Subject: New bench sander for the home workshop range

Hello,

Our dealers keep asking for a small bench sander with a narrow upright belt and a disc, each with its own table. The buyers are home woodworkers and model makers who shape small parts in wood, plastic and metal. We expect to sell 20,000 a year. It should cost us about 65 dollars to make.

It must take the abrasives that shops already stock: belts 25.4 x 762 mm, which vary by up to 5 mm in length, and self-adhesive 127 mm discs. The belt should run at 15 to 20 m/s. Both tables must tilt from level to 45 degrees, with no more than 3 mm between table and abrasive at any angle.

It gets carried to the bench and put away again, so keep it under 9 kg, and within 400 x 400 mm of bench and 450 mm of height with the gauge off. Some people will bolt it down and many won't. Allow for a hand pressing with 50 N anywhere on either table, or against the belt.

Belts wear out quickly. Changing one should need no more than 40 N from one hand and a single key.

It will live in a dusty garage, run for an hour at a time, and plug into a household 120 V, 60 Hz earthed socket. Buyers will push a 35 mm vacuum nozzle onto each sander. It must be possible to lock it off against children, and it has to pass UL 987.

We assemble and test in our own plant, which has presses, lathes, mills, welding and a paint line. Outside we use moulders, foundries for sand and pressure casting, extruders, forges, rubber and powder-metal shops, spring makers, and the usual motor, bearing and fastener stockists.

Please send us a design with your reasons.

Regards,
Product manager, bench tools

# The design

## What the brief comes down to

Two abrasives need power, two tables must hold 50 N at their far edges, and the whole must stay under 9 kg. Four cases set the sizes:

- **Table edge:** 50 N on the belt table's front edge, 240 mm in front of the motor's axis.
- **Disc table corner:** 50 N, 157 mm behind the face that its bracket is clamped to.
- **Belt backing:** 50 N at its top.
- **Belt drive:** 0.45 Nm for good and 0.7 Nm in a short overload, from a 250 W input motor.

## One motor between two abrasives

| Choice | Alternative | Why it loses |
|---|---|---|
| One motor, belt on the left shaft end, disc on the right | A motor for each | A second stator and rotor add 2.58 kg: 8.28 + 2.58 = 10.9 kg |
| Belt round three wheels | Two wheels, one above the other | 762 mm of belt puts the centres 266 mm apart and the belt's top at 422 mm, against 343 mm. The working run would also stand beside the motor, where long work strikes it |
| Top wheel on a sprung eccentric | Wheel on a sprung slide | A slide's guides lie open to the dust; the eccentric turns in a closed sleeve |
| Disc table tilts about its own edge | Pivot 25 mm lower | At 45 degrees the edge would move away by 25 x sin 45 = 18 mm |
| Aluminium castings | Iron castings | Iron is over two and a half times as dense |

A two-pole induction motor turns at about 3,450 rpm and has no brushes. A 97 mm drive wheel then gives π x 0.097 x 57.5 = 17.5 m/s without gearing. The belt's face stands 149 mm in front of the shaft, 90 mm clear of the motor shell.

## Keeping the belt tight and letting it go

The top wheel's axle sits 12.5 mm off a pivot shaft. A torsion spring of 2.3 mm wire, 9.25 turns at 28 mm mean diameter, has a rate of 0.35 Nm per radian. Wound on by 120 degrees it gives 0.73 Nm. The two strands act on the eccentric with a combined lever of 18 mm, so each carries 730 / 18 = 41 N.

The belt wraps 131 degrees of the drive wheel. With a friction of only 0.2 it can pass on 41 x (1.58 - 1) = 24 N; the overload asks for 0.7 / 0.0485 = 14 N.

The handle turns the eccentric 60 degrees and shortens the path from 762 to 739 mm. The spring then gives 1.09 Nm, or 22 N at the middle of the handle. The other way there are almost 8 mm in hand for a long belt.

The wheels are crowned, and the top one can be tilted. Its carrier hangs on a spring-steel leaf, and an M5 screw 94.5 mm from the middle of that leaf tilts it by 0.8 / 94.5, about half a degree a turn.

## Backing the belt

A bent steel platen stands 0.3 mm behind the belt and backs it to 61 mm above the level table. Above that 31 mm of belt run free, for rounded work, up to a hood on the side cover. With 50 N at its top the weakest section, across the screw slots, sees 50 x 84 / 33 = 127 MPa, against a yield of 235 MPa. The upright itself bends by about 0.5 mm.

## Tables that stay close at every angle

The disc table's bracket has an arc groove that runs on a rib of the guard, both centred on the table's edge. The gap is 1.5 mm level and 1.15 mm at 45 degrees. A load of 50 N, 93 mm out, asks for 4.65 Nm. The lock screw sits 28 mm from the tilt axis, so at a friction of 0.2 it must clamp with 830 N, which a 33 mm knob on M6 can give. At the rear corner it also pries the bracket off with 50 x 157 / 10.6 = 740 N at the screw; the clamp for both together must still be worked out.

The belt table tilts on one M6 socket screw in a slotted lug. It slides up to the belt, and lifts off when the screw is slackened. That makes it the one joint that needs a key for a belt change. On its front edge 50 N asks for 4 Nm; at a friction of 0.2 and some 7 mm mean radius that takes 4 / (0.2 x 0.007) = 2,900 N, or 3.4 Nm on the key.

## Standing on the bench without bolts

With 50 N on the belt table's front edge the machine would tip over the line of its front feet: 50 x 0.163 = 8.2 Nm, against some 80 x 0.069 = 5.5 Nm of weight. An M8 bolt under the frame's nose is therefore wound down to the bench, 154 mm in front of the shaft. That leaves 50 x 0.086 = 4.3 Nm against 80 x 0.114 = 9.1 Nm.

Pushed at the platen's top it would tip backwards over feet under the base's corners: 50 x 0.226 = 11.3 Nm, against about 80 x 0.098 = 7.8 Nm, as its weight lies some 25 mm in front of the shaft. The rear feet therefore stand on arms cast with the base and reach 150 mm behind the shaft, which gives 80 x 0.175 = 14.0 Nm. An arm's root sees at most 80 x 63 / 490 = 10 MPa, against a yield of 160 MPa.

At the top wheel the same push would still ask for 50 x 0.318 = 15.9 Nm. A hood on the side cover therefore hides the belt from 257 mm up, and at its lower edge the push asks for 50 x 0.257 = 12.9 Nm, so close to 14.0 that the centre of weight must first be measured. It swings away with the cover for a change of belt.

The handle is pulled forwards 361 mm up, and the machine then tips over the slanting line from the M8 bolt to the right front foot. With that foot under the base's corner, the line would lie some 83 mm from the weight: 80 x 0.083 / (0.361 x cos 25) = 20 N, less than the 22 N needed at the handle's middle. This foot too stands on an arm, 52 mm further forward. The line then lies some 114 mm from the weight, and the machine lifts only at 80 x 0.114 / (0.361 x cos 9) = 26 N. It must still stand the push and the handle's pull unbolted in a test.

## How each piece is made at 20,000 a year

The volume pays for dies and moulds, and the cost aim favours shapes that need few cuts afterwards.

| Pieces | Material | Process and what it asks |
|---|---|---|
| Base, frame, guard | Aluminium A380 | Die cast, drilled, tapped, painted; draft, even walls, a straight way in for drills |
| End shields, drive wheel, backing disc | A380 | Die cast, then turned; running faces true to the bore |
| Tables, trunnion | A380 | Die cast; working faces milled |
| Carrier, hub | A380 | Die cast, reamed, tapped |
| Motor shell | Aluminium 6061-T6 | Tube, turned and tapped |
| Motor shaft | Steel C45 | Turned, keyways milled, seats ground |
| Axles, pivot shaft | Steel 11SMnPb30 | Turned, ground |
| Crank | Sintered steel | Pressed; one thickness |
| Idler wheels | PA6-GF30 | Moulded round their bearings |
| Side cover, latch knob, mitre head, pointers | ABS | Moulded; draft, no undercuts but the cover's hinge holes |
| Switch plate | Flame-retardant ABS | Moulded |
| Handle, screw knobs | Bakelite | Pressed round a stud or bolt |
| Platen, mitre bar | Steel S235 | Blanked and bent; sawn from flat |
| Bottom and dust covers | Steel DX51D; DC01 | Blanked flat |
| Tracking leaf, springs | Spring steel | Blanked; coiled |
| Feet, grommet | Rubber NR; EPDM | Compression moulded |

## What is bought

Stator and rotor set, run capacitor, sealed 6203 and 6202 bearings, lockable paddle switch, fuse holder, cord with earthed plug, abrasives, keys, circlips, pins, washers and screws. The pull-out key in the switch answers the lock-off.

## Order of assembly

1. Press rotor and bearings onto the shaft; close the motor with its shields and tie rods.
2. Bolt it to the base; fit the wiring, bottom cover and feet.
3. Screw on the guard; key on the disc; fit the dust cover.
4. Screw on the frame; fit the drive wheel and lower axle.
5. Build the tension head, hang it on its leaf, and slip on both idlers.
6. Fit the platen, belt, side cover and latch.
7. Fit the support bolt, tables and gauge; set the tracking and test.

## Check against the brief

| Target | Verdict |
|---|---|
| 25.4 x 762 mm belts, ±5 mm | Met: path 739 to 770 mm |
| 127 mm discs | Met: 127 mm backing disc |
| Belt 15 to 20 m/s | Met: 17.5 m/s |
| Tilt 0 to 45 degrees | Met on both tables, with a stop at each end |
| Gap up to 3 mm | Met: 1.15 to 1.5 mm at the disc; about 1.5 mm at the level belt table, and about 1 mm at 45 degrees once it is slid fully up |
| Under 9 kg | Met: 8.28 kg |
| 400 x 400 x 450 mm | Met: 361 x 395 x 401 mm, over the rear feet, tilting table and swinging handle |
| 50 N on tables and belt | The tipping cases worked above hold unbolted, to be tested; so must the feet's grip, as a push on the belt asks for a friction of 50 / 80 = 0.63. The disc table's clamp must still be worked out. Missed unbolted by work held freehand high on the belt, which lifts it at 44 N beside the hood, and at 38 N in a short overload |
| Belt change | Met: 22 N at mid-handle, and 3.4 / 0.1 = 34 N on one key held 100 mm out. Unbolted, the machine lifts only at 26 N, to be tested |
| 35 mm nozzles | Two 35 mm bores, but the disc guard's narrows to 34.2 mm and must be widened for a straight nozzle; grip to be tested |
| 120 V, 60 Hz earthed socket | Met: 120 V, 60 Hz motor at 2.3 A, earthed plug |
| Lock-off | Met: the switch's key pulls out |
| Dusty garage | Sealed bearings and a closed motor; the switch is to be tested in dust |
| One-hour runs, UL 987 | To be tested |
| 20,000 a year | The processes suit it; the plant's machining and assembly hours aren't worked out yet |
| 65 dollars | Not costed, which must be done before tooling. One motor, one casting for both end shields, wheels moulded on their bearings and a bar of stock section serve it |

Weak spots:

- The motor gives only about 160 W at the shaft, or 9 N of steady belt pull.
- The open side cover can't be leant on.
- The belt's working run is bare below the hood, so a finger can reach it; whether UL 987 allows that must be settled before release.
- Work taller than 92 mm meets the hood, which stands 7 mm in front of the belt.
- Work held freehand, off the table, also drags on the belt, with 9 N for good and 14 N in a short overload. Beside the hood's lower edge an unbolted machine then lifts at (14.0 - 9 x 0.299) / 0.257 = 44 N of push, and in the overload at (14.0 - 14 x 0.299) / 0.257 = 38 N. A push of 50 N then lifts it from (14.0 - 14 x 0.299) / 50 = 0.196 m up, which is also in front of the platen. This stays open: feet that hold it would reach 196 mm behind the shaft and make the machine 441 mm deep. The product manager must say whether such work may call for bolts.
- The idlers run only as true as their moulding.

design.py (build123d, millimetres) builds the pieces and their assembly, and ends with product, the parts list, where each made piece names the folder of its shop programs. Part 1 of 3:

FILE: design.py
import math
from functools import cache

from build123d import *


DRAFT = 1.5
WALL = 3
M4_HOLE, M5_HOLE, M6_HOLE = 4.5, 5.5, 6.6
PITCH = {4: 0.7, 5: 0.8, 6: 1, 8: 1.25}
SPRING_WASHERS = {4: (7.6, 0.9), 5: (9.2, 1.2), 6: (11.8, 1.6)}
UP, DOWN = (Align.CENTER, Align.CENTER, Align.MIN), (Align.CENTER, Align.CENTER, Align.MAX)
X, Y, Z = Vector(1, 0, 0), Vector(0, 1, 0), Vector(0, 0, 1)
FLIP = Rot(0, 180, 0)

# Base
BASE_L, BASE_W, BASE_R = 208, 144, 12
SKIRT_Z, SHOULDER_Z, SADDLE_Z = 4, 34, 99
FLARE_X, SADDLE_X, FLARE_R = 56, 51, 33
SLOPE, SLOPE_Y, SLOPE_Z = 17, 71, 36  # the switch face leans back from this crease
PANEL_W, PANEL_DEPTH, PANEL_DRAFT = 97, 1.5, 1.8
NOTCH_W, NOTCH_H = 90, 5
CORNERS = [(x, y) for x in (-90, 90) for y in (-58, 58)]  # bosses that hold the bottom cover
FOOT_ARMS, FOOT_ARM_W, FOOT_ARM_H = [(-90, 135), (90, -110), (90, 135)], 26, 19  # three feet stand out on arms, against tipping
FEET = [CORNERS[0], *FOOT_ARMS]
BENCH_HOLES, BENCH_D, PAD_Z = [(-94, 0), (94, 0)], 10, 37
FLOOR_Z, FLOOR_T = 10, 0.91  # bottom cover
FLOOR_BOND = (-66, -30)  # the screw that earths the bottom cover
FOOT_SEAT_Z = 6.7
MOTOR_BOLTS, BOLT_SEAT_Z = [(-40, 0), (40, 0)], 66.2
LEADS_X, SHELL_EARTH_X = 25, -25  # the motor's leads and its earth wire come down here
EARTHS, CAPACITOR = [Vector(66, 30, 24), Vector(66, -30, 24)], Vector(38, 32, 56)  # screw bosses
CORD_X, FUSE_X, INLET_Z = 20, -20, 21  # in the rear panel
WINDOW_W, WINDOW_H, WINDOW_Z = 28, 37, 68.5  # behind the switch plate
PLATE_W, PLATE_H, PLATE_T, PLATE_UP = 89, 48, 2.5, 34
PLATE_SCREWS = [(-38, 0), (38, 0)]
SWITCH_W, SWITCH_H, SWITCH_DEPTH = 22, 32, 18
SWITCH_TABS = [(x, y, -SWITCH_DEPTH) for y in (-9, 3) for x in (-5, 5)]  # line and load
CAPACITOR_TABS, FUSE_TABS = [(-59, y, 13) for y in (-8, 8)], [(x, 0, -28) for x in (-3.5, 3.5)]

# Motor. From here on sizes lie in the side view: x to the rear, y up from the motor's axis, z along the shaft.
AXIS_H = 131
MOTOR_D, SHELL_L, SHIELD_L = 117, 120, 12
SHELL_BORE, SPIGOT_L, SPIGOT_SEAT, SHIELD_SEAT = 104, 4, 5, 8
STATOR_D, STACK_L, ROTOR_D, ROTOR_BORE = SHELL_BORE + 0.1, 40, 54, 22
STOP_BORE, STATOR_GROOVE_R = 102, 50.2  # a step in the bore stops the stator, and the set screw keys it by its groove
DOWEL, DOWEL_D, DOWEL_L, DOWEL_OUT = Vector(0, -55.2), 3, 10, 4  # a spring pin keeps each shield upright on the shell
SEAT_R, SEAT_DEPTH, SEAT_RELIEF = (51.5, 55), 2, 0.3  # the frame's ring is centred in a groove of the shield and stops short of its floor
TOOTH_ANGLE, TOOTH_ARC, TOOTH_NOTCH = 135, 12, (14, 4)  # a tooth of that ring stands in a notch of the shield's rim
TIES, TIE_L = PolarLocations(46, 4, 45, rotate=False).local_locations, 154
MOUNTS = PolarLocations(36, 3, 90, rotate=False).local_locations
MOTOR_BEARING, IDLER_BEARING = (17, 24.4, 40, 12), (15, 21.4, 35, 11)  # 6203 and 6202: bore, inner ring, outside, width
WAVE_H = 1.9
STUB_D, KEY_W, KEY_L, KEY_FLOOR, KEYWAY_TOP = 14, 5, 10, 4, 9.3  # DIN 6885 keys
WHEEL_STUB, DISC_STUB = (-76, -108.5), (73, 86)  # shoulder and end
KEYS = (-98, 79.5)
MOTOR_END = SHELL_L / 2 + SHIELD_L
BEARINGS = (-SHELL_L / 2 - SHIELD_SEAT, SHELL_L / 2 + SHIELD_SEAT - WAVE_H - MOTOR_BEARING[3])  # the left shield takes the thrust on the disc

# Belt unit
FRAME_FACE, FRAME_DEPTH, FRAME_DRAFT = -78, 38, 1
FRAME_TOP, FRAME_BOTTOM, FRAME_NOSE, NOSE_TOP = 232, -57, -166.5, 18
ARM_BACK = [(58, 21.5), (-102.5, FRAME_TOP), (-136.5, FRAME_TOP)]
FRAME_HEEL = 15  # the underside rises right behind the rear hinge, which leaves room for its drill
FRAME_OUTLINE = [(-160, FRAME_BOTTOM), (FRAME_HEEL, FRAME_BOTTOM), (58, -36), *ARM_BACK, (-146, 223), (-146, 204), (-144, 202), (-144, 148), (-93, 140),
                 (-40, 64), (-40, 42), (-58, 12), (-119, 12), (-120, NOSE_TOP), (-160, NOSE_TOP), (FRAME_NOSE, 5), (FRAME_NOSE, -51)]
BELT_Z, BELT_W, BELT_T = -100.5, 25.4, 0.8  # 1 x 30 inch belt
DRIVE_D, IDLER_D, WHEEL_W, CROWN = 97, 48, 28, 0.5
DRIVE_HUB, DRIVE_HUB_R, DRIVE_HUB_STEP = (WHEEL_STUB[1] - 0.5 - BELT_Z, WHEEL_STUB[0] - BELT_Z), 11.5, 15
LOWER, LOWER_BOSS_D, LOWER_BOSS_H, LOWER_FLAT = Vector(-124.2, -21), 24, 12, 11
HEAD, THROW, THROW_ANGLE = Vector(-112.5, 183), 12.5, 160  # the eccentric
TOP = HEAD + Vector(THROW, 0).rotate(Axis.Z, THROW_ANGLE)
HEAD_HOLE_D, SHAFT_HOLE_D = 48, 32
COLLAR_D, GROOVE_D, GROOVE_W, AXLE_TIP = 19, 14.3, 1.1, 14.5  # DIN 471 groove
AXLE_THREAD, AXLE_RELIEF, AXLE_SOCKET = 8, (6.4, 2), (6, 6)  # the top axle screws into the crank with a 6 mm key
PLATEN_T, PLATEN_W, PLATEN_H, PLATEN_R, PLATEN_GAP = 3.42, 26, 84, 3, 0.3
PLATEN_FOOT, PLATEN_SCREWS, PLATEN_SET = 29.5, [(18.5, -5.5), (18.5, 5.5)], 2  # its foot and the length of its setting
PLATEN_SEAT, PLATEN_SLOPE = Vector(LOWER.X - IDLER_D / 2 + PLATEN_GAP, 11), 10  # the seat slopes, so that drill and tap pass in front of the head
GATE_DEPTH, GATE_DRAFT = 31, 0.6  # the belt has room to wander in its gates
CLAMP = Vector(-160, 4)
NIB, NIB_DEPTH = [(-162, 11), (-182, 11), (-182, 7), (-165, -3)], 6.5  # stops the belt table at 45 degrees
SUPPORT = Vector(-154, FRAME_BOTTOM + 0.8, -13.5)
HINGES, HINGE_L, HINGE_Y, HINGE_R, KNUCKLE_L, PIN_L = (-129, -6), 38, -63, 5, 18, 35
COVER_GAP, COVER_H, COVER_T = 0.2, 4.8, 2.4
HOOD_X, HOOD_Y, HOOD_DEPTH = (-156, -138), (126, 211), 34  # the cover's hood hides the belt where a push would tip the machine
BELT_PORT, PORT_BORE = (-72, -25), 35  # takes a 35 mm vacuum hose
LATCH_X, LATCH_Z, LATCH_D, LATCH_H, LATCH_SKIRT, LATCH_GAP = -119, -22, 33, 21, 4, -53
LATCH_SWING, LATCH_STOP, DETENT_H, LATCH_FLOOR, LATCH_WAVE_H = 150, 27, 0.35, 15.4, 0.6  # stops and detents, shut and open
BELT_TABLE_Z, BELT_TABLE_T, BELT_TABLE_W, BELT_TABLE_Y, TABLE_CORNER, TABLE_EDGE = 164.5, 9, 144, (-80, 60), 30, 1
THROAT_W, THROAT_Y = 29, 9.5
LUG_X, LUG_T, LUG_Y, LUG_H, LUG_SLIDE = FRAME_FACE - BELT_Z, 6, (-48, 12), 40, 32
LUG_SLOT_Z = AXIS_H + CLAMP.Y - BELT_TABLE_Z
STOP_SCREW = (19, 34)

# Tension and tracking head
ARM_ANGLE, CARRIER_FACE, CARRIER_T, FLANGE_D = 39, -68, 6.5, 55
EAR_Y, EAR_BOSS, TONGUE_END, SLEEVE_L, PIVOT_D = 41, 1.5, -46, 36, 12
LEAF_T, LEAF_W, LEAF_R, LEAF_ENDS, LEAF_ROWS, LEAF_GAUGE, LEAF_HOLE = 1.9, 28, 3, (-32, -75), (-39, -68), 8, 4.3
HUB_GAP, HUB_L, BARREL_R, BARREL_L, CONE = 0.5, 63.5, 20, 41.5, 19
HANDLE_ANGLE, HANDLE_Z, HANDLE_L, SET_ANGLE, SET_Z = 49, 53, 72, 200, 53.5
PULL, SLACK, PEG_R, PEG_D, PEG_ARC = 60, 35, 23.2, 4, 16  # the handle's swing each way from the taut belt
WIRE, COIL_R, COIL_PITCH, COIL_TURNS, LEG_R, SPRING_ANGLE, PRELOAD = 2.3, 14, 2.4, 9.25, 5, 200, 120
SPRING_SOCKET = 10  # it holds the spring's leg while the hub is wound on over the peg
CRANK_T, CRANK_W, CRANK_BORE, CROSS_PIN_D, CRANK_Z = 10, 20, 10, 3, CARRIER_FACE - CARRIER_T - 0.2
HUB_FLOOR, HANDLE_STUD_L, HANDLE_STUD_OUT = SLEEVE_L - 0.2, 75, 9
KNOB_L, KNOB_RIM, KNOB_BOLT_L, KNOB_STUD = 20.5, 19, 30, 17
FRICTION_D, FRICTION_WIRE, FRICTION_L = 6.8, 0.7, FRAME_FACE - CARRIER_FACE + KNOB_STUD - EAR_BOSS  # spring under the tracking knob

# Disc unit
DISC_D, DISC_FACE, ABRASIVE_T = 127, 93.2, 0.8  # 5 inch disc
GUARD_R, GUARD_L, RIM_BACK, GUARD_BOX = 69, 23, 2, [(-58, -12), (-58, -65), (-53, -70), (74, -70), (74, -12)]
DISC_PORT_Y, DISC_PORT_X, DISC_PORT_D = -53, (52, 96), 39
DUST_T, DUST_R, DUST_SCREWS = 1.21, 1, [(-58, -41), (67, -34)]
DUST_OUTLINE = [(-56, -64), (-51.5, -68), (73, -68), (73, -12), (-64, -12), (-64, -53), (-56, -53)]
DISC_TABLE_Z, DISC_TABLE_L, DISC_TABLE_W, DISC_TABLE_T, BEVEL, DISC_GAP = 133, 93, 174, 11.5, 15, 1.5
PIVOT = Vector(DISC_FACE + ABRASIVE_T + DISC_GAP, -70, DISC_TABLE_Z - TABLE_EDGE)  # the table tilts about its edge at the disc; y is the face of the guard's pad
PAD_OUTLINE = [(-33, -56.5), (-20.5, -57), (14.5, -55.5), (19, -51), (19, -50), (-0.5, -30.5), (-0.5, -20), (7, -17.5), (7, -12.5), (-2.5, -3), (-20.5, -2.5), (-37, -19), (-37, -30)]
TRUNNION_R, TRUNNION_T, TRUNNION_END, TRUNNION_BEVEL, TILT = 51, 6.5, -39, (4, 2), 45
GUSSETS, GUSSET_H = (27, 35, 43), 6
LOCK_R, LOCK_ANGLE = 28, 246
LOCK_BOLT_L, LOCK_STUD, LOCK_WIDEST = 45, 17, 25
RIB_R, RIB_ANGLE, RIB_ARC, RIB_W, RIB_H = 40, 214, 60, 4, 3.5  # arc rib that guides the trunnion
POINTER_R, POINTER_ANGLE = TRUNNION_R + 8, 241
FLANGE_X, FLANGE_Y, FLANGE_Z = (18, 63), (-15, TABLE_EDGE - DISC_TABLE_T), (-36, 17)
TABLE_SCREWS = [(29, 12), (56.5, 12), (56.5, -20)]
BAR_X, BAR_W, BAR_T, BAR_Y, SLOT_W, SLOT_DEPTH = 45, 12, 4, (-55, 70), 12.2, 4.5
MITRE_Y, FENCE_W, FENCE_H, FENCE_Y = -31, 76, 22, (3, 7)
TIERS, MITRE_SLOT_R, MITRE_SWING, INDEX_Y, INDEX_T = [(36, 6.5), (24.5, 12)], 17, 60, -45, 2

# Where the units lie
SIDE = Location(Plane((0, 0, AXIS_H), x_dir=Y, z_dir=X))
FRAME = SIDE * Pos(0, 0, FRAME_FACE)
GUARD = SIDE * Pos(0, 0, MOTOR_END)
ARM = Pos(HEAD) * Rot(0, 0, ARM_ANGLE)
CARRIER = SIDE * Pos(0, 0, CARRIER_FACE) * ARM
HUB = SIDE * Pos(HEAD) * Pos(0, 0, CARRIER_FACE + HUB_GAP)
LATCH = Pos(LATCH_X, FRAME_TOP, -FRAME_DEPTH) * Rot(FRAME_DRAFT - 90, 0, 0) * Pos(0, -FRAME_DEPTH - LATCH_Z)  # square to the frame's top
PLATEN_FACE = Pos(PLATEN_SEAT - Z * FRAME_DEPTH) * Rot(-90 - GATE_DRAFT, 0, 0) * Pos(0, FRAME_FACE - FRAME_DEPTH - BELT_Z - 0.5)
PLATEN = PLATEN_FACE * Rot(0, -PLATEN_SLOPE, 0)  # square to its seat
HANDLE = Rot(0, 0, HANDLE_ANGLE) * Pos(BARREL_R - (HANDLE_Z - BARREL_L) * math.tan(math.radians(CONE)), 0, HANDLE_Z) * Rot(0, 90 - CONE, 0)
SWITCH_FACE = Pos(0, -SLOPE_Y, SLOPE_Z) * Rot(90 - SLOPE, 0, 0) * Pos(0, PLATE_UP)
BELT_TABLE = Pos(BELT_Z, CLAMP.X, BELT_TABLE_Z)
TRUNNION = Pos(PIVOT) * Rot(90, 0, 0)
DISC_TABLE = Pos(PIVOT.X, 0, DISC_TABLE_Z)
MITRE = DISC_TABLE * Pos(BAR_X, MITRE_Y)
KNOB_BOLT, LOCK_BOLT, HANDLE_STUD = Pos(0, 0, KNOB_BOLT_L - KNOB_STUD), Pos(0, 0, LOCK_BOLT_L - LOCK_STUD), Pos(0, 0, HANDLE_STUD_L - HANDLE_STUD_OUT)


def polar(radius, angle, z=0):
    return Vector(radius, 0, z).rotate(Axis.Z, angle)


def point(place, *at):
    return (place * Pos(*at)).position


def lean(length, angle=DRAFT):
    return length * math.tan(math.radians(angle))


def hole(at, along, d, depth, **more):
    return dict(at=Vector(at), along=Vector(along), d=d, depth=depth, **more)


def tapped(at, along, size, length):
    return hole(at, along, round(size - PITCH[size], 1), round(length + 1.5 * PITCH[size] + 0.3 * size, 1), tap=size, tap_depth=length)


def reamed(at, along, d, depth):
    return hole(at, along, d - 0.2, depth, ream=d)


# Drilled holes, by piece
SPRING_LEGS = [Vector(COIL_R, -LEG_R).rotate(Axis.Z, SPRING_ANGLE), Vector(COIL_R, LEG_R).rotate(Axis.Z, SPRING_ANGLE + 360 * COIL_TURNS + ARM_ANGLE)]
CLAMP_HOLE, SUPPORT_HOLE = tapped(CLAMP, -Z, 6, 14), tapped(SUPPORT, Y, 8, 15)
PLATEN_HOLES = [tapped(point(PLATEN, x, y), -Plane(PLATEN).z_dir, 4, 10.5) for x, y in PLATEN_SCREWS]
PIVOT_PIN_HOLE = hole(polar(-CRANK_BORE / 2, THROW_ANGLE + 90 - SET_ANGLE, -CRANK_T / 2), polar(1, THROW_ANGLE + 90 - SET_ANGLE), CROSS_PIN_D, CRANK_BORE + 2)
LEAF_SEAT_HOLES = [tapped(point(ARM, x, LEAF_ROWS[1], CARRIER_FACE - FRAME_FACE), -Z, 4, 8) for x in (-LEAF_GAUGE, LEAF_GAUGE)]
HOLES = {
    "base": [*[tapped((x, y, FLOOR_Z), Z, 4, 11) for x, y in (*CORNERS, FLOOR_BOND)], *[tapped((x, y, FLOOR_Z - FLOOR_T), Z, 4, 8) for x, y in FOOT_ARMS], *[tapped(p, Z, 4, 9) for p in (*EARTHS, CAPACITOR)],
             *[hole((x, y, BOLT_SEAT_Z), Z, M6_HOLE, 11) for x, y in MOTOR_BOLTS], hole((LEADS_X, 0, BOLT_SEAT_Z), Z, 9, 13),
             *[tapped(point(SWITCH_FACE, x, y), -Plane(SWITCH_FACE).z_dir, 4, 11) for x, y in PLATE_SCREWS]],
    "shell": [*[tapped((0, -MOTOR_D / 2, x), Y, 6, 10) for x, _ in (*MOTOR_BOLTS, (0, 0))], tapped((0, -MOTOR_D / 2, SHELL_EARTH_X), Y, 4, 9),
              hole((0, -MOTOR_D / 2, LEADS_X), Y, 9, 11), *[hole(DOWEL + Z * way * SHELL_L / 2, -way * Z, DOWEL_D, DOWEL_L - DOWEL_OUT + 1) for way in (-1, 1)]],
    "shield": [*[hole(p.position + Z * SHIELD_L, -Z, M4_HOLE, 6) for p in TIES], *[tapped(p.position + Z * SHIELD_L, -Z, 6, 17) for p in MOUNTS],
               hole(DOWEL, Z, DOWEL_D + 0.1, DOWEL_OUT + 2)],
    "frame": [*[hole(p.position - Z * WALL, Z, M6_HOLE, 12) for p in MOUNTS], reamed(LOWER + Z * LOWER_BOSS_H, -Z, PIVOT_D, 22),
              tapped(LOWER + (-LOWER_FLAT, 0, LOWER_BOSS_H / 2), X, 5, 8.5), CLAMP_HOLE, SUPPORT_HOLE,
              *PLATEN_HOLES, *LEAF_SEAT_HOLES, tapped(LATCH.position, -Plane(LATCH).z_dir, 6, 14),
              *[hole((x + way * HINGE_L / 2, HINGE_Y, -FRAME_DEPTH), -way * X, 4, HINGE_L + 1.6) for x, way in zip(HINGES, (-1, 1))]],
    "carrier": [reamed((0, 0, SLEEVE_L), -Z, PIVOT_D, SLEEVE_L + 12), tapped((0, EAR_Y, EAR_BOSS), -Z, 5, 10), hole(SPRING_LEGS[0], -Z, 2.5, 6),
                *[tapped((x, LEAF_ROWS[0], 0), -Z, 4, 8) for x in (-LEAF_GAUGE, LEAF_GAUGE)]],
    "hub": [reamed((0, 0, HUB_L), -Z, PIVOT_D, 34), tapped(HANDLE.position, -Plane(HANDLE).z_dir, 8, 15),
            tapped(polar(16, SET_ANGLE, SET_Z), polar(-1, SET_ANGLE), 6, 14)],
    "crank": [hole((0, -CRANK_W / 2, -CRANK_T / 2), Y, CROSS_PIN_D, CRANK_W + 2), reamed((0, 0, 0), -Z, CRANK_BORE, CRANK_T + 4),
              tapped((THROW, 0, 0), -Z, AXLE_THREAD, CRANK_T + 3)],
    "belt table": [tapped((*STOP_SCREW, -BELT_TABLE_T), Z, 4, 11)],
    "guard": [*[hole(p.position, Z, M6_HOLE, 6) for p in MOUNTS], *[tapped((x, y, GUARD_L), -Z, 4, 8) for x, y in DUST_SCREWS],
              *[tapped(point(GUARD.inverse() * TRUNNION, p), X, size, 11) for p, size in ((polar(LOCK_R, LOCK_ANGLE), 6), (polar(POINTER_R, POINTER_ANGLE), 4))]],
    "disc table": [tapped((x, PIVOT.Y - z, -DISC_TABLE_T), Z, 5, 7.7) for x, z in TABLE_SCREWS],
    "bar": [hole((0, 0, 0), -Z, 5.2, 7), tapped((0, -MITRE_SLOT_R, 0), -Z, 4, 6), tapped((0, INDEX_Y, 0), -Z, 4, 6)],
}


def pull(body, *lengths, angle=DRAFT, radius=0, mode=Mode.ADD):
    """Extrudes the body's open sketch by each length, narrowing by the draft angle; radius rounds the far end."""
    plane, faces = body.pending_face_planes[0], body.pending_faces
    body.pending_faces, body.pending_face_planes = [], []
    for way in (plane.z_dir * length for length in lengths):
        prisms = [Solid.extrude(face, way) for face in faces]
        prisms = [p.draft([f for f in p.faces() if abs(f.normal_at().dot(plane.z_dir)) < 0.01], Plane(plane.origin, z_dir=way), angle) for p in prisms]
        add([p.fillet(radius, p.faces().sort_by(Axis(plane.origin, way))[-1].edges()) if radius else p for p in prisms], mode=mode)


def span(xs, ys, mode=Mode.ADD):
    """A rectangle from one x to the other and from one y to the other."""
    with Locations((sum(xs) / 2, sum(ys) / 2)):
        Rectangle(abs(xs[1] - xs[0]), abs(ys[1] - ys[0]), mode=mode)


def arc(radius, start, size):
    return Edge.make_circle(radius, start_angle=start, end_angle=start + size)


def turned(*profile):
    """The solid that a half section of (radius, z) sweeps about Z; a third number rounds that corner."""
    with BuildPart() as body:
        with BuildSketch(Plane.XZ) as section:
            Polygon(*[corner[:2] for corner in profile])
            for r, z, radius in [corner for corner in profile if len(corner) == 3]:
                fillet(section.vertices().sort_by_distance((r, z))[0], radius)
        revolve(axis=Axis.Z)
    return body.part

def cored(bottom, top, d=PIVOT_D):
    """The hole that a pin of each die half leaves for the drill and reamer."""
    r, middle = d / 2 - 0.5, (bottom + top) / 2
    return turned((0, bottom), (r, bottom), (r - lean(middle - bottom, 2.5), middle), (r, top), (0, top))


def lead(h, depth):
    """The tapered lead that the die leaves in a boss for the drilled hole h."""
    r = h["d"] / 2 - 0.2
    return Solid.make_cone(r + lean(1, 2), r - lean(depth, 2), depth + 1, Plane(h["at"] - h["along"], z_dir=h["along"]))


def drilled(blank, holes):
    with BuildPart() as piece:
        add(blank)
        for h in holes:
            r = h.get("ream", h["d"]) / 2
            with Locations(Plane(h["at"], z_dir=h["along"])):
                add(turned((0, -0.7), (r, -0.7), (r, h["depth"] - 0.6 * r), (0, h["depth"])), mode=Mode.SUBTRACT)
                if "tap" in h:
                    add(Solid.make_cylinder(h["tap"] / 2, h["tap_depth"] + 1, Plane.XY.offset(-1)), mode=Mode.SUBTRACT)
    return piece.part

# ---------------------------------------------------------------- base

def pedestal(wall, extra, bottom, top):
    """The base's flared body, or with a wall the room inside it; extra thickens the skirt."""
    x, y, shoulder = BASE_L / 2 - wall - extra, SLOPE_Y - wall, SHOULDER_Z - wall
    with BuildPart() as body:
        with BuildSketch(Plane.XZ) as front:
            Polygon((0, bottom), (x, bottom), (x - lean(shoulder - bottom), shoulder), (FLARE_X - wall, shoulder), (SADDLE_X - wall, top), (0, top))
            fillet(front.vertices().sort_by_distance((FLARE_X, shoulder))[0], FLARE_R + wall)
            mirror(about=Plane.YZ)
        extrude(amount=BASE_W, both=True)
        with BuildSketch(Plane.YZ) as end:
            Polygon((0, bottom), (BASE_W / 2 - wall - extra, bottom), (y - extra, SLOPE_Z + 3 * extra), (y - lean(top + 1 - SLOPE_Z, SLOPE), top + 1), (0, top + 1))
            fillet(end.vertices().sort_by_distance((y, SLOPE_Z))[0], 6)
            mirror(about=Plane.YZ)
        extrude(amount=BASE_L, both=True, mode=Mode.INTERSECT)
        fillet([e for e in body.edges() if abs(e.center().X) > x - 1 and bottom + 5 < e.center().Z < shoulder - 5], BASE_R - wall - extra)
        fillet([e for e in body.edges() if abs(e.center().X) > SADDLE_X - wall + 0.1 and e.center().Z > shoulder - 0.1
                and (abs(e.center().Y) > 40 or abs(e.center().X) > x - 2)], 2.5 if not wall else 1.5)
        with Locations(SIDE):
            Cylinder(MOTOR_D / 2 + wall, BASE_L, mode=Mode.SUBTRACT)
    return body.part


def foot_arms(width, root):
    """A slot out to each foot that stands on an arm; root is where its inner end is centred."""
    for x, y in FOOT_ARMS:
        with Locations((x, (y + math.copysign(root, y)) / 2)):
            SlotCenterToCenter(abs(y) - root, width, rotation=90)


def panel_y(z):
    return BASE_W / 2 - PANEL_DEPTH - lean(z - SKIRT_Z, PANEL_DRAFT)


def base_room():
    with BuildPart() as room:
        add(pedestal(WALL, 1, SKIRT_Z - 1, SADDLE_Z - 6))
        with BuildSketch(Plane.XY.offset(SKIRT_Z - 1)):  # the feet's arms are hollow from below
            foot_arms(FOOT_ARM_W - 2 * WALL, BASE_W / 2 + 11)
        pull(room, FOOT_ARM_H - WALL + 1)
        for places, d, z, high in ((CORNERS, 9, FLOOR_Z, 25), (FOOT_ARMS, 12, FLOOR_Z - FLOOR_T, 25), ([FLOOR_BOND], 8, FLOOR_Z, 40), (BENCH_HOLES, 16, FLOOR_Z, 25), (MOTOR_BOLTS, 13, BOLT_SEAT_Z, 8),
                                   ([(p.X, p.Y) for p in EARTHS], 8.5, EARTHS[0].Z, 30), ([(CAPACITOR.X, CAPACITOR.Y)], 8.5, CAPACITOR.Z, 30)):
            with BuildSketch(Plane.XY.offset(z)):
                with Locations(*places):
                    Circle(d / 2)
            pull(room, high, angle=-2, mode=Mode.SUBTRACT)
        with BuildSketch(Plane.XY.offset(FLOOR_Z + 2)):  # ribs that tie the corner bosses to the skirt
            with Locations(*[(x + math.copysign(7, x), y) for x, y in CORNERS]):
                Rectangle(14, 2.5)
        pull(room, 23, angle=-2, mode=Mode.SUBTRACT)
        with BuildSketch(Plane.XY.offset(SWITCH_FACE.position.Z - 7)):  # pads for the switch plate's screws
            with Locations(*[(x, SWITCH_FACE.position.Y + 2) for x, _ in PLATE_SCREWS]):
                RectangleRounded(10, 11, 2)
        pull(room, 32, angle=-2, mode=Mode.SUBTRACT)
    return room.part


def base_notch():
    with BuildPart() as notch:
        with BuildSketch(Plane.YZ):
            with Locations((0, SKIRT_Z)):
                Trapezoid(NOTCH_W + 8, 2 * NOTCH_H, 68)
        extrude(amount=BASE_L, both=True)
    return notch.part


def base_windows():
    """The openings for the switch, the cord's bush and the fuse holder, run out to either side."""
    with BuildPart() as switch:
        with BuildSketch(Plane.XZ.offset(46)):
            with Locations((0, WINDOW_Z)):
                RectangleRounded(WINDOW_W, WINDOW_H, 2)
        pull(switch, 80, angle=-1.5)
    with BuildPart() as inlet:
        with BuildSketch(Plane((0, SLOPE_Y - 6, INLET_Z), x_dir=X, z_dir=Y)):
            Circle(7)
            Rectangle(14, 12.6, mode=Mode.INTERSECT)
        extrude(amount=60)
    return switch.part, *[Pos(x, 0) * inlet.part for x in (CORD_X, FUSE_X)]


def earth_window():  # lays the motor's earth terminal open
    with BuildPart() as window:
        with BuildSketch(Plane.XY.offset(BOLT_SEAT_Z + 2)):
            with Locations((SHELL_EARTH_X + 11, 0)):
                SlotCenterToCenter(22, 12)
        pull(window, 6, angle=3)
    return window.part


def cast_base():
    with BuildPart() as base:
        add(pedestal(0, 0, SKIRT_Z, SADDLE_Z))
        with BuildSketch(Plane.XY.offset(SHOULDER_Z - 2.8)):
            with Locations(*[(x - math.copysign(1, x), y) for x, y in BENCH_HOLES]):
                RectangleRounded(20, 30, 2)
        pull(base, PAD_Z - SHOULDER_Z + 2.8)
        for width, z in ((PANEL_W, SKIRT_Z), (BASE_L, SHOULDER_Z - 2.5)):  # the corners of the skirt stand proud
            with BuildSketch(Plane.XY.offset(z)):
                with GridLocations(0, 2 * (panel_y(z) + 10), 1, 2):
                    Rectangle(width, 20)
            pull(base, 48 - z, angle=-PANEL_DRAFT, mode=Mode.SUBTRACT)
        with BuildSketch(Plane.XY.offset(SKIRT_Z)):  # arms for the outer feet
            foot_arms(FOOT_ARM_W, BASE_W / 2 - 10)
        pull(base, FOOT_ARM_H, radius=2)
        add(base_room(), mode=Mode.SUBTRACT)
        add([base_notch(), earth_window(), *base_windows()], mode=Mode.SUBTRACT)
        with Locations(*[(x, y, PAD_Z) for x, y in BENCH_HOLES]):
            Cone(BENCH_D / 2 + 0.8, BENCH_D / 2, PAD_Z - FLOOR_Z, align=DOWN, mode=Mode.SUBTRACT)
    return base.part


def make_base():
    return drilled(cast_base(), HOLES["base"])


FLOOR_SIZE = (BASE_L - 10, BASE_W - 13, 7)


def make_bottom_cover():
    with BuildPart() as cover:
        with BuildSketch():
            RectangleRounded(*FLOOR_SIZE)
            with Locations(*CORNERS, FLOOR_BOND):
                Circle(M4_HOLE / 2, mode=Mode.SUBTRACT)
            with Locations(*[(x + math.copysign(5, x), y) for x, y in BENCH_HOLES]):
                SlotCenterToCenter(10, BENCH_D + 1, mode=Mode.SUBTRACT)
        extrude(amount=FLOOR_T)
    return cover.part


def make_foot():
    top = FLOOR_Z - FLOOR_T
    return turned((15, 0), (15, 0.8), (11, 3), (7.4, 3.8), (7, top), (2.2, top), (2.2, FOOT_SEAT_Z), (4.7, FOOT_SEAT_Z), (5, 1.6), (13, 0))


def make_switch_plate():
    with BuildPart() as plate:
        with BuildSketch():
            RectangleRounded(PLATE_W, PLATE_H, 5)
        pull(plate, PLATE_T, angle=3, radius=1.2)
        with BuildSketch():
            Rectangle(SWITCH_W, SWITCH_H)
            with Locations(*PLATE_SCREWS):
                Circle(M4_HOLE / 2)
        extrude(amount=PLATE_T, mode=Mode.SUBTRACT)
    return plate.part


# ---------------------------------------------------------------- motor

def make_shell():
    with BuildPart() as shell:
        Cylinder(MOTOR_D / 2, SHELL_L)
        Cylinder(SHELL_BORE / 2, SHELL_L, mode=Mode.SUBTRACT)
        chamfer(shell.edges().filter_by(GeomType.CIRCLE), 0.5)
        with BuildSketch(Plane.XY.offset(-STACK_L / 2)):  # stop for the stator
            Circle(SHELL_BORE / 2)
            Circle(STOP_BORE / 2, mode=Mode.SUBTRACT)
        extrude(amount=SPIGOT_SEAT - (SHELL_L - STACK_L) / 2)
    return drilled(shell.part, HOLES["shell"])


def make_grommet():  # lines the leads' way through saddle and shell
    return turned((3, -WALL - 2), (5.9, -WALL - 2), (6, -WALL), (4.5, -WALL), (4.5, 6.6), (5, 6.6), (4.2, 8.5), (2.8, 8.5))


SPIGOT_D, HOUSING_END = SHELL_BORE - 0.06, -7


def cast_shield(stock=0.0):
    r, spigot, seat = MOTOR_D / 2, SPIGOT_D / 2 + stock, MOTOR_BEARING[2] / 2 - stock
    (inner, outer), floor = SEAT_R, SHIELD_L - SEAT_DEPTH
    with BuildPart() as shield:
        add(turned((14, SHIELD_SEAT - stock), (seat - 0.8 * stock, SHIELD_SEAT - stock), (seat + 0.3 * stock, HOUSING_END), (24, HOUSING_END), (24.6, SHIELD_L - WALL, 1),
                   (48.6, SHIELD_L - WALL, 1), (49.2, -SPIGOT_L), (spigot - 0.3 * stock, -SPIGOT_L), (spigot, -stock), (r, -stock), (r, 0.01), (r - 0.3, SHIELD_L),
                   (outer - 0.2, SHIELD_L), (outer - 0.3, floor), (inner + 0.2, floor), (inner + 0.1, SHIELD_L), (14.3, SHIELD_L)))
        with BuildSketch(Plane.XY.offset(-stock)):  # the rim is cored from the motor's side, except at the dowel
            SlotArc(arc(54.5, 276, 348), 3)
        pull(shield, 5 + stock, angle=4, radius=0.6, mode=Mode.SUBTRACT)
        with BuildSketch(Plane.XY.offset(SHIELD_L)):  # notch for the frame's tooth
            with Locations(Rot(0, 0, 180 - TOOTH_ANGLE)):
                span((inner - 0.3, r + 2), (-TOOTH_NOTCH[0] / 2, TOOTH_NOTCH[0] / 2))
        pull(shield, -TOOTH_NOTCH[1], angle=3, mode=Mode.SUBTRACT)
        with BuildSketch(Plane.XY.offset(SHIELD_L - WALL)):
            with Locations(MOUNTS):
                Circle(6)
        pull(shield, -12, angle=2)
        with BuildSketch(Plane.XY.offset(SHIELD_L - WALL)):
            with PolarLocations(36.5, 6):
                Rectangle(27, 2.8)
        pull(shield, -7, angle=2.5)
        add([lead(h, 12.5) for h in HOLES["shield"] if "tap" in h], mode=Mode.SUBTRACT)
    return shield.part


def make_end_shield():
    return drilled(cast_shield(), HOLES["shield"])


SHAFT_STEPS = [(STUB_D - 0.02, WHEEL_STUB[1], WHEEL_STUB[0]), (16.8, WHEEL_STUB[0], BEARINGS[0]), (17.01, BEARINGS[0], BEARINGS[0] + 12),
               (ROTOR_BORE + 2, BEARINGS[0] + 12, -STACK_L / 2), (ROTOR_BORE + 0.05, -STACK_L / 2, STACK_L / 2), (ROTOR_BORE - 0.1, STACK_L / 2, BEARINGS[1]),
               (17.01, BEARINGS[1], DISC_STUB[0]), (STUB_D - 0.02, *DISC_STUB)]
SHAFT_TAP = 15


def stepped(steps, edge=0.5):
    """A shaft of (diameter, from, to) steps with chamfered ends."""
    with BuildPart() as shaft:
        for d, start, end in steps:
            with Locations((0, 0, min(start, end))):
                Cylinder(d / 2, abs(end - start), align=UP)
        ends = shaft.faces().filter_by(Plane.XY).sort_by(Axis.Z)
        chamfer(ends[0].edges() + ends[-1].edges(), edge)
    return shaft.part


def make_motor_shaft():  # the rotor slides up to its seat and is pressed to a shoulder; the thread at the belt end is left-hand
    with BuildPart() as shaft:
        add(stepped(SHAFT_STEPS))
        with BuildSketch(Plane.YZ.offset(KEY_FLOOR)):
            with Locations(*[(0, z) for z in KEYS]):
                SlotOverall(KEY_L, KEY_W, rotation=90)
        extrude(amount=STUB_D, mode=Mode.SUBTRACT)
    return drilled(shaft.part, [tapped((0, 0, WHEEL_STUB[1]), Z, 5, SHAFT_TAP), tapped((0, 0, DISC_STUB[1]), -Z, 5, SHAFT_TAP)])


# ---------------------------------------------------------------- belt unit

@cache
def frame_outline(inset=0.0):
    with BuildSketch() as outline:
        Polygon(*FRAME_OUTLINE)
        if inset:
            offset(amount=-inset, kind=Kind.INTERSECTION)
    return outline.sketch


def belt_gates():
    """Where the belt leaves the head, and where it enters the lower arm beside the platen's seat."""
    seat = [(x, PLATEN_SEAT.Y + lean(x - PLATEN_SEAT.X, PLATEN_SLOPE)) for x in (-144, -114)]
    with BuildPart() as gates:
        with BuildSketch(Plane.XY.offset(-FRAME_DEPTH)):
            Polygon((-150, 146), (-139, 146), (-139, 212.5), (-144.5, 205.5), (-150, 205.5))
            Polygon((-152.5, 7), (-144, 7), *seat, (-114, 22), (-152.5, 22))
        pull(gates, GATE_DEPTH, angle=GATE_DRAFT)
    return gates.part


def nut_seat():
    """A square face for the support's locknut, and the lead of its thread."""
    return Solid.make_cylinder(7.6, 50, Plane(SUPPORT, z_dir=-Y)) + lead(SUPPORT_HOLE, 7)


def detent(high, start, end):
    """A vee ridge along Y: on the frame's top, and as notches under the latch knob's hub."""
    with BuildPart() as ridge:
        with BuildSketch(Plane.XZ.offset(-start)):
            Polygon((0, high), (-lean(high + 0.5, 60), -0.5), (lean(high + 0.5, 60), -0.5))
        extrude(amount=start - end)
    return ridge.part


def cast_frame():
    rim, shield = Plane.XY.offset(-FRAME_DEPTH), -MOTOR_END - FRAME_FACE
    with BuildPart() as room:
        with BuildSketch(rim):
            add(frame_outline(WALL))
        pull(room, FRAME_DEPTH - WALL, angle=FRAME_DRAFT, radius=1)
        for xs, ys, depth in (((-170, CLAMP.X + 5), (CLAMP.Y - 5, 25), 20), ((SUPPORT.X - 7, SUPPORT.X + 7), (-60, -47.8), 20.5),
                              ((LATCH_X - 6, LATCH_X + 6), (FRAME_TOP - 9, 240), 28)):
            with BuildSketch(Plane.XY.offset(-depth)):  # pads for the tapped holes
                span(xs, ys)
            pull(room, depth, angle=-2, mode=Mode.SUBTRACT)
        with BuildSketch(rim):  # the platen's pad follows the slope of its seat
            Polygon((-143, 5), (-117, 8.5), (-117, 25), (-143, 25))
        pull(room, FRAME_DEPTH, angle=-2, mode=Mode.SUBTRACT)
        with BuildSketch(Plane.XY.offset(-WALL - 3)):  # ribs along the arm
            with Locations(ARM * Pos(4, -108), Pos(-70, -20) * Rot(0, 0, 90)):
                Rectangle(2.5, 62)
        pull(room, 4, angle=-3, mode=Mode.SUBTRACT)
    with BuildPart() as frame:
        with BuildSketch(rim):
            add(frame_outline())
        pull(frame, FRAME_DEPTH, angle=FRAME_DRAFT)
        chamfer(frame.faces().sort_by(Axis.Z)[-1].edges(), 1)
        with BuildSketch(Plane.XY.offset(-1)):  # beads along the back of the arm and the top of the lower arm
            add(frame_outline(1.8))
            add(frame_outline(4.5), mode=Mode.SUBTRACT)
            Polygon((30, 45), (60, 45), (-90, 240), (-132, 240), (-132, 226), (-110, 226), mode=Mode.INTERSECT)
            span((-124, -53), (7.5, 10))  # it ends clear of the tilted table's lug
        pull(frame, 3, angle=5)
        with BuildSketch(Plane.XY.offset(-1)):  # seat on the motor: a ring with a tooth locates it, and three screw bosses bear
            Circle(SEAT_R[1])
            Circle(SEAT_R[0], mode=Mode.SUBTRACT)
        pull(frame, 1 + shield + SEAT_DEPTH - SEAT_RELIEF, angle=3)
        with BuildSketch(Plane.XY.offset(shield + SEAT_DEPTH - SEAT_RELIEF)):
            SlotArc(arc(sum(SEAT_R) / 2, TOOTH_ANGLE - TOOTH_ARC / 2, TOOTH_ARC), 2.4)
        pull(frame, TOOTH_NOTCH[1] - SEAT_DEPTH, angle=3)
        with BuildSketch(Plane.XY.offset(-1)):
            with Locations(MOUNTS):
                Circle(7)
        pull(frame, 1 + shield, angle=3)
        with BuildSketch():
            with Locations(LOWER):
                Circle(LOWER_BOSS_D / 2)
                with Locations((LOWER_BOSS_D / 2 - LOWER_FLAT, 0)):
                    Rectangle(LOWER_BOSS_D, 30, mode=Mode.INTERSECT)
        pull(frame, LOWER_BOSS_H)
        with BuildSketch(Plane.XY.offset(-1)):  # seat of the tracking leaf
            with Locations(ARM * Pos(0.5, LEAF_ROWS[1])):
                RectangleRounded(26, 10, 2)
        pull(frame, CARRIER_FACE - FRAME_FACE + 1)
        with BuildSketch(Plane.XY.offset(-NIB_DEPTH)):
            Polygon(*NIB)
        pull(frame, NIB_DEPTH - 1)
        add([hinge_lugs(), LATCH * detent(DETENT_H, 4.5, FRAME_DEPTH + LATCH_Z)])
        add([room.part, belt_gates(), nut_seat(), lead(CLAMP_HOLE, 16), *[lead(h, 7) for h in LEAF_SEAT_HOLES]], mode=Mode.SUBTRACT)
        with Locations(LOWER):
            add(cored(-WALL, LOWER_BOSS_H), mode=Mode.SUBTRACT)
        with BuildSketch():
            Circle(SHAFT_HOLE_D / 2)
            with Locations(HEAD):
                Circle(HEAD_HOLE_D / 2)
        pull(frame, -WALL, angle=3, mode=Mode.SUBTRACT)
    return frame.part


def hinge_lugs():
    with BuildPart() as lugs:
        with BuildSketch(Plane.XY.offset(-FRAME_DEPTH)):
            with Locations(*[(x, HINGE_Y) for x in HINGES]):
                with GridLocations((HINGE_L + KNUCKLE_L + 0.6) / 2, 0, 2, 1):
                    Rectangle((HINGE_L - KNUCKLE_L - 0.6) / 2, 24)
        pull(lugs, 15, -7)
        with BuildSketch(Plane.YZ):
            with Locations((HINGE_Y, -FRAME_DEPTH)):
                Circle(HINGE_R)
                Polygon((0, 0), (9, 0), (9, 14), (7, 14), (-3.5, 3.3))
        extrude(amount=200, both=True, mode=Mode.INTERSECT)
    return lugs.part


def make_frame():
    return drilled(cast_frame(), HOLES["frame"])


HOOK_W, HOOK_R = 10, 2
HOOK_Z = FRAME_DEPTH + COVER_GAP + LATCH_Z - LATCH_D / 2 + 2.9 + HOOK_R


def knuckle_pins():
    """The holes for the hinge pins, run out to either side."""
    return [Solid.make_cylinder(2.15, 120, Plane((x - way * KNUCKLE_L / 2 - way, HINGE_Y, COVER_GAP), z_dir=way * X)) for x, way in zip(HINGES, (-1, 1))]

def make_side_cover():
    with BuildPart() as knuckles:
        with BuildSketch():
            with Locations(*[(x, HINGE_Y) for x in HINGES]):
                Rectangle(KNUCKLE_L, 30)
        pull(knuckles, 8, -8, angle=1)
        with BuildSketch(Plane.YZ):  # its square heel stops the open cover against the frame
            with Locations((HINGE_Y, 0)):
                Circle(HINGE_R - 1)
                Polygon((-4.5, 0), (0, 0), (0, COVER_GAP + FRAME_BOTTOM - HINGE_Y), (-4.2, COVER_GAP + FRAME_BOTTOM - HINGE_Y))
                Polygon((0, -4.5), (9, -4.5), (9, 0), (0, 0))
        extrude(amount=200, both=True, mode=Mode.INTERSECT)
    with BuildPart() as cover:
        with BuildSketch():
            add(frame_outline())
            span(HOOD_X, HOOD_Y)
        pull(cover, -COVER_H, angle=3)
        chamfer(cover.faces().sort_by(Axis.Z)[0].edges(), 0.8)
        with BuildSketch():
            add(frame_outline(COVER_T))
            span((HOOD_X[0] + COVER_T, HOOD_X[1] - COVER_T), (HOOD_Y[0] + COVER_T, HOOD_Y[1] - COVER_T))
        pull(cover, COVER_T - COVER_H, angle=3, mode=Mode.SUBTRACT)
        with BuildSketch(Plane.XY.offset(-1)):  # hood in front of the belt and over it
            span((HOOD_X[0] + 0.3, -147.5), (HOOD_Y[0] + 0.3, HOOD_Y[1] - 0.3))
            span((HOOD_X[0] + 0.3 + COVER_T, 0), (0, HOOD_Y[1] - 0.3 - COVER_T), mode=Mode.SUBTRACT)
        pull(cover, HOOD_DEPTH + 1, angle=0.5)
        add(knuckles.part)
        add(knuckle_pins(), mode=Mode.SUBTRACT)
        with BuildSketch(Plane.YZ.offset(LATCH_X)):  # hook that the latch knob holds
            with Locations((FRAME_TOP, 0)):
                Polygon((-2, -4), (3, -4), (3.4, 0), (3.5, HOOK_Z), (3.4, HOOK_Z + HOOK_R + 0.2), (0.7, HOOK_Z + HOOK_R + 0.2), (0.5, 0), (-2, 0))
        extrude(amount=HOOK_W / 2, both=True)
        with BuildSketch(Plane((LATCH_X, FRAME_TOP + 2, HOOK_Z), x_dir=X, z_dir=Y)):  # its oval tip leads the knob's skirt on
            Ellipse(HOOK_W / 2 - 0.2, HOOK_R)
        extrude(amount=6.5)
        with BuildSketch(Plane.XY.offset(-COVER_H)):  # dust port
            with Locations(BELT_PORT):
                Circle(PORT_BORE / 2 + 2.8)
        pull(cover, -26, angle=1)
        with BuildSketch(Plane.XY.offset(-COVER_H)):
            with Locations(BELT_PORT):
                Circle(PORT_BORE / 2)
        pull(cover, -26, angle=-0.7, mode=Mode.SUBTRACT)
        with BuildSketch(Plane.XY.offset(-COVER_H)):  # bars keep fingers out
            with Locations(BELT_PORT):
                Circle(PORT_BORE / 2)
                with GridLocations(12, 0, 2, 1):
                    Rectangle(2, PORT_BORE, mode=Mode.SUBTRACT)
        extrude(amount=COVER_T, mode=Mode.SUBTRACT)
    return cover.part


def latch_gap():
    """The gap in the knob's skirt that lets the cover's hook out."""
    with BuildPart() as gap:
        with BuildSketch(Plane.XY.offset(3)):
            with Locations(Rot(0, 0, LATCH_GAP - 90)):
                Polygon((8, -8), (18, -20), (22, 0), (18, 20), (8, 8))
        pull(gap, 6.5, angle=3)
    return gap.part


def make_latch_knob():
    r = LATCH_D / 2
    with BuildPart() as knob:
        add(turned((0, 0), (6.8, 0), (7, 12.7), (9.2, 13.2), (9.4, LATCH_H - 2.5), (r - 2.8, LATCH_H - 2.5), (r - 2.4, LATCH_SKIRT), (r, LATCH_SKIRT), (r - 0.4, LATCH_H, 2), (0, LATCH_H)))
        with BuildSketch(Plane.XY.offset(LATCH_H - 2)):  # two ribs meet the cover's hook, shut and open
            with Locations(*[Rot(0, 0, 90 + angle) for angle in (-LATCH_STOP, LATCH_SWING + LATCH_STOP)]):
                span((6, r - 1.6), (-0.9, 0.9))
        pull(knob, LATCH_SKIRT + 2.5 - LATCH_H, angle=0.6)
        add(turned((0, 0), (4.15, 0), (4.3, LATCH_FLOOR), (7.2, LATCH_FLOOR), (7.4, LATCH_H), (0, LATCH_H)), mode=Mode.SUBTRACT)
        add([Rot(0, 0, angle) * detent(DETENT_H + 0.05, 3, 7.2) for angle in (0, LATCH_SWING)], mode=Mode.SUBTRACT)
        with BuildSketch(Plane.XY.offset(3)):  # flutes
            with PolarLocations(r + 1.6, 12, 15):
                Circle(2.4)
        pull(knob, LATCH_H, angle=-1.3, mode=Mode.SUBTRACT)
        add(latch_gap(), mode=Mode.SUBTRACT)
    return knob.part

def wheel_rim(d, rim, hub_r, ribs, draft=1):
    """A crowned rim on a web with radial ribs; the ribs start at hub_r."""
    r, half, root = d / 2, WHEEL_W / 2, d / 2 - rim - lean(WHEEL_W / 2, draft)
    with BuildPart() as wheel:
        with BuildSketch(Plane.XZ):
            with BuildLine():
                ThreePointArc((r - CROWN, -half), (r, 0), (r - CROWN, half))
                Polyline((r - CROWN, half), (r - rim, half), (root, 1.3), (hub_r, 1.3), (hub_r, -1.3), (root, -1.3), (r - rim, -half), (r - CROWN, -half))
            make_face()
        revolve(axis=Axis.Z)
        with BuildSketch():
            with PolarLocations((hub_r + r - 1.2) / 2, 6, 30):
                Rectangle(r - 1.2 - hub_r, 2)
        pull(wheel, ribs, -ribs, angle=draft)
    return wheel.part


def cast_drive_wheel(stock=0.0):
    (washer, shoulder), r = DRIVE_HUB, DRIVE_HUB_R
    with BuildPart() as wheel:
        add(wheel_rim(DRIVE_D + 2 * stock, 2.5 + stock, 10, 7, draft=2.5))
        add(turned((0, washer), (r + 0.7, washer), (r + 1, 0), (r + 0.6, DRIVE_HUB_STEP), *[(r, DRIVE_HUB_STEP)] * (not stock),
                   (r + 0.6 * stock, shoulder + stock), (0, shoulder + stock)))
        add(cored(washer, shoulder + stock, STUB_D) if stock else Cylinder(STUB_D / 2, 2 * shoulder, mode=Mode.PRIVATE), mode=Mode.SUBTRACT)
    return wheel.part


def keyed(blank):
    with BuildPart() as piece:
        add(blank)
        with BuildSketch():
            span((0, KEYWAY_TOP), (-KEY_W / 2, KEY_W / 2))
        extrude(amount=WHEEL_W, both=True, mode=Mode.SUBTRACT)
    return piece.part


def make_drive_wheel():
    return keyed(cast_drive_wheel())


def make_idler_wheel():  # moulded round its bearing, with a lip over each face of the outer ring
    r, half = IDLER_BEARING[2] / 2, IDLER_BEARING[3] / 2
    side = [(19.7, half + 1.8), (16.1, half + 1.8), (16, half), (r, half)]
    with BuildPart() as wheel:
        add(wheel_rim(IDLER_D, 2.1, 18.5, 5))
        add(turned((19.9, 0), *side, *[(radius, -z) for radius, z in side[::-1]]))
    return wheel.part


def axle_steps(stub_d, start, shoulder):
    """Stub, collar, bearing seat, circlip groove and tip; z = 0 is the bearing's shoulder. The inner ring stands still under its load, so it slips on (g6)."""
    bore, _, _, width = IDLER_BEARING
    zero = BELT_Z + width / 2
    return [(stub_d, start - zero, shoulder - zero), (COLLAR_D, shoulder - zero, 0), (bore - 0.01, 0, -width), (GROOVE_D, -width, -width - GROOVE_W), (bore - 0.1, -width - GROOVE_W, -AXLE_TIP)]


LOWER_AXLE = axle_steps(PIVOT_D - 0.03, FRAME_FACE + LOWER_BOSS_H - 0.5, FRAME_FACE - WALL)
TOP_AXLE = axle_steps(AXLE_THREAD, CRANK_Z - 0.3, CRANK_Z - CRANK_T)
SOCKET_PILOT = hole((0, 0, -AXLE_TIP), Z, AXLE_SOCKET[0] + 0.2, AXLE_SOCKET[1] + 4)


def make_lower_axle():
    return stepped(LOWER_AXLE)


def make_top_axle():
    (relief_d, relief_w), (flats, depth) = AXLE_RELIEF, AXLE_SOCKET
    with BuildPart() as axle:
        add(drilled(stepped(TOP_AXLE), [SOCKET_PILOT]))
        add([Pos(0, 0, TOP_AXLE[0][2]) * ring(relief_d, COLLAR_D, relief_w), socket(flats, depth - AXLE_TIP, depth)], mode=Mode.SUBTRACT)
    return axle.part


def make_platen():
    t, top = PLATEN_T, polar(PLATEN_H, 90 - PLATEN_SLOPE)
    inside = (lean(t, (90 + PLATEN_SLOPE) / 2), t)
    with BuildPart() as platen:
        with BuildSketch(Plane.XZ) as section:  # the foot turns back onto the frame
            Polygon((0, 0), (PLATEN_FOOT, 0), (PLATEN_FOOT, t), inside, top + polar(t, -PLATEN_SLOPE), top)
            fillet(section.vertices().sort_by_distance(inside)[0], t)
            fillet(section.vertices().sort_by_distance((0, 0))[0], 2 * t)
        extrude(amount=PLATEN_W / 2, both=True)
        fillet(platen.faces().sort_by(Axis.Z)[-1].edges().sort_by(SortBy.LENGTH)[:2], PLATEN_R)
        fillet([e for e in platen.edges().filter_by(Axis.Z) if e.center().X > PLATEN_FOOT - 1], PLATEN_R)
        with BuildSketch():
            with Locations(*PLATEN_SCREWS):
                SlotCenterToCenter(PLATEN_SET, M4_HOLE)
        extrude(amount=t, mode=Mode.SUBTRACT)
    return platen.part


def table_blank(outline, thickness, stock):
    """A slab with a broken top edge; the die parts under that edge."""
    with BuildPart() as slab:
        for length, angle in ((TABLE_EDGE - thickness, DRAFT), (TABLE_EDGE + stock, 35)):
            with BuildSketch(Plane.XY.offset(-TABLE_EDGE)):
                add(outline)
            pull(slab, length, angle=angle)
    return slab.part


def lug_slot():
    with BuildPart() as slot:
        with BuildSketch(Plane.YZ.offset(LUG_X - 2)):
            with Locations((-LUG_SLIDE / 2, LUG_SLOT_Z)):
                SlotCenterToCenter(LUG_SLIDE, 6.4)
            span((-3.2, 3.2), (LUG_SLOT_Z, -LUG_H - 3))  # open below, under the washer: the table lifts off the slack screw
        pull(slot, 90, angle=-1.5)
    return slot.part


def cast_belt_table(stock=0.0):
    half, (front, rear) = BELT_TABLE_W / 2, BELT_TABLE_Y
    with BuildSketch() as outline:
        span((-half, half), BELT_TABLE_Y)
        chamfer(outline.vertices().group_by(Axis.Y)[0], TABLE_CORNER)
        span((-THROAT_W / 2, THROAT_W / 2), (THROAT_Y, rear), mode=Mode.SUBTRACT)
        fillet(outline.vertices(), 2)
    with BuildPart() as table:
        add(table_blank(outline.sketch, BELT_TABLE_T, stock))
        with BuildSketch(Plane.XY.offset(-BELT_TABLE_T)):  # ribbed underside
            add(offset(outline.sketch, -WALL, kind=Kind.INTERSECTION, mode=Mode.PRIVATE))
            span((LUG_X - 1, LUG_X + LUG_T + 1), (LUG_Y[0] - 2, LUG_Y[1] + 2), mode=Mode.SUBTRACT)
            span((-THROAT_W / 2 - WALL, THROAT_W / 2 + WALL), (-1, 14), mode=Mode.SUBTRACT)
            with GridLocations(THROAT_W + WALL, 0, 2, 1):  # the frame's nib meets one of these ribs
                Rectangle(WALL, -2 * front, mode=Mode.SUBTRACT)
            with Locations(STOP_SCREW):
                Circle(4, mode=Mode.SUBTRACT)
            with Locations((0, -1), (0, LUG_Y[0])):
                Rectangle(BELT_TABLE_W, 3.5, mode=Mode.SUBTRACT)
        pull(table, BELT_TABLE_T - WALL, angle=4, radius=0.8, mode=Mode.SUBTRACT)
        with BuildSketch(Plane.YZ):  # the throat is bevelled so that the tilted table comes close to the belt
            Polygon((THROAT_Y + 1, -1), (THROAT_Y - 8, -10), (THROAT_Y + 1, -10))
        extrude(amount=THROAT_W / 2 - 0.8, both=True, mode=Mode.SUBTRACT)
        with BuildPart() as lug:
            with BuildSketch(Plane.YZ.offset(LUG_X - 1)) as side:
                Polygon((LUG_Y[0], -LUG_H), (LUG_Y[1] - 1, -LUG_H), (LUG_Y[1], -BELT_TABLE_T), (LUG_Y[0] - 1, -BELT_TABLE_T))
                fillet(side.vertices().group_by(Axis.Y)[0], 3)
            extrude(amount=LUG_T + 2)
            with BuildSketch(Plane.XZ):
                Polygon((LUG_X - 0.5 * stock, -LUG_H), (LUG_X + LUG_T + 0.5 * stock, -LUG_H), (LUG_X + LUG_T + 1.8 * stock, -BELT_TABLE_T), (LUG_X - 1.8 * stock, -BELT_TABLE_T))
            extrude(amount=half, both=True, mode=Mode.INTERSECT)
        add(lug_slot(), mode=Mode.SUBTRACT)
    return table.part


def make_belt_table():
    return drilled(cast_belt_table(), HOLES["belt table"])

# ---------------------------------------------------------------- tension and tracking head

def cast_carrier():
    with BuildPart() as carrier:
        with BuildSketch():
            Circle(FLANGE_D / 2)
            Polygon((12, 20), (7.8, EAR_Y + 1.5), (-7.8, EAR_Y + 1.5), (-12, 20))
            with Locations((0, EAR_Y)):
                Circle(8)
            span((-LEAF_W / 2, LEAF_W / 2), (TONGUE_END, 0))
        pull(carrier, -CARRIER_T, angle=2)
        with BuildSketch(Plane.XY.offset(-CARRIER_T)):
            Circle(FLANGE_D / 2 - WALL)
            Circle(10, mode=Mode.SUBTRACT)
        pull(carrier, 3, angle=5, radius=1, mode=Mode.SUBTRACT)
        with BuildSketch():  # bearing sleeve
            Circle(10.5)
        pull(carrier, SLEEVE_L)
        with BuildSketch():
            with Locations((0, EAR_Y)):
                Circle(4.5)
        pull(carrier, EAR_BOSS, angle=5)
        with BuildSketch():  # stop peg
            SlotArc(arc(PEG_R, 90, PEG_ARC), PEG_D)
        pull(carrier, 4.5, angle=2)
        add(cored(-CARRIER_T, SLEEVE_L), mode=Mode.SUBTRACT)
    return carrier.part
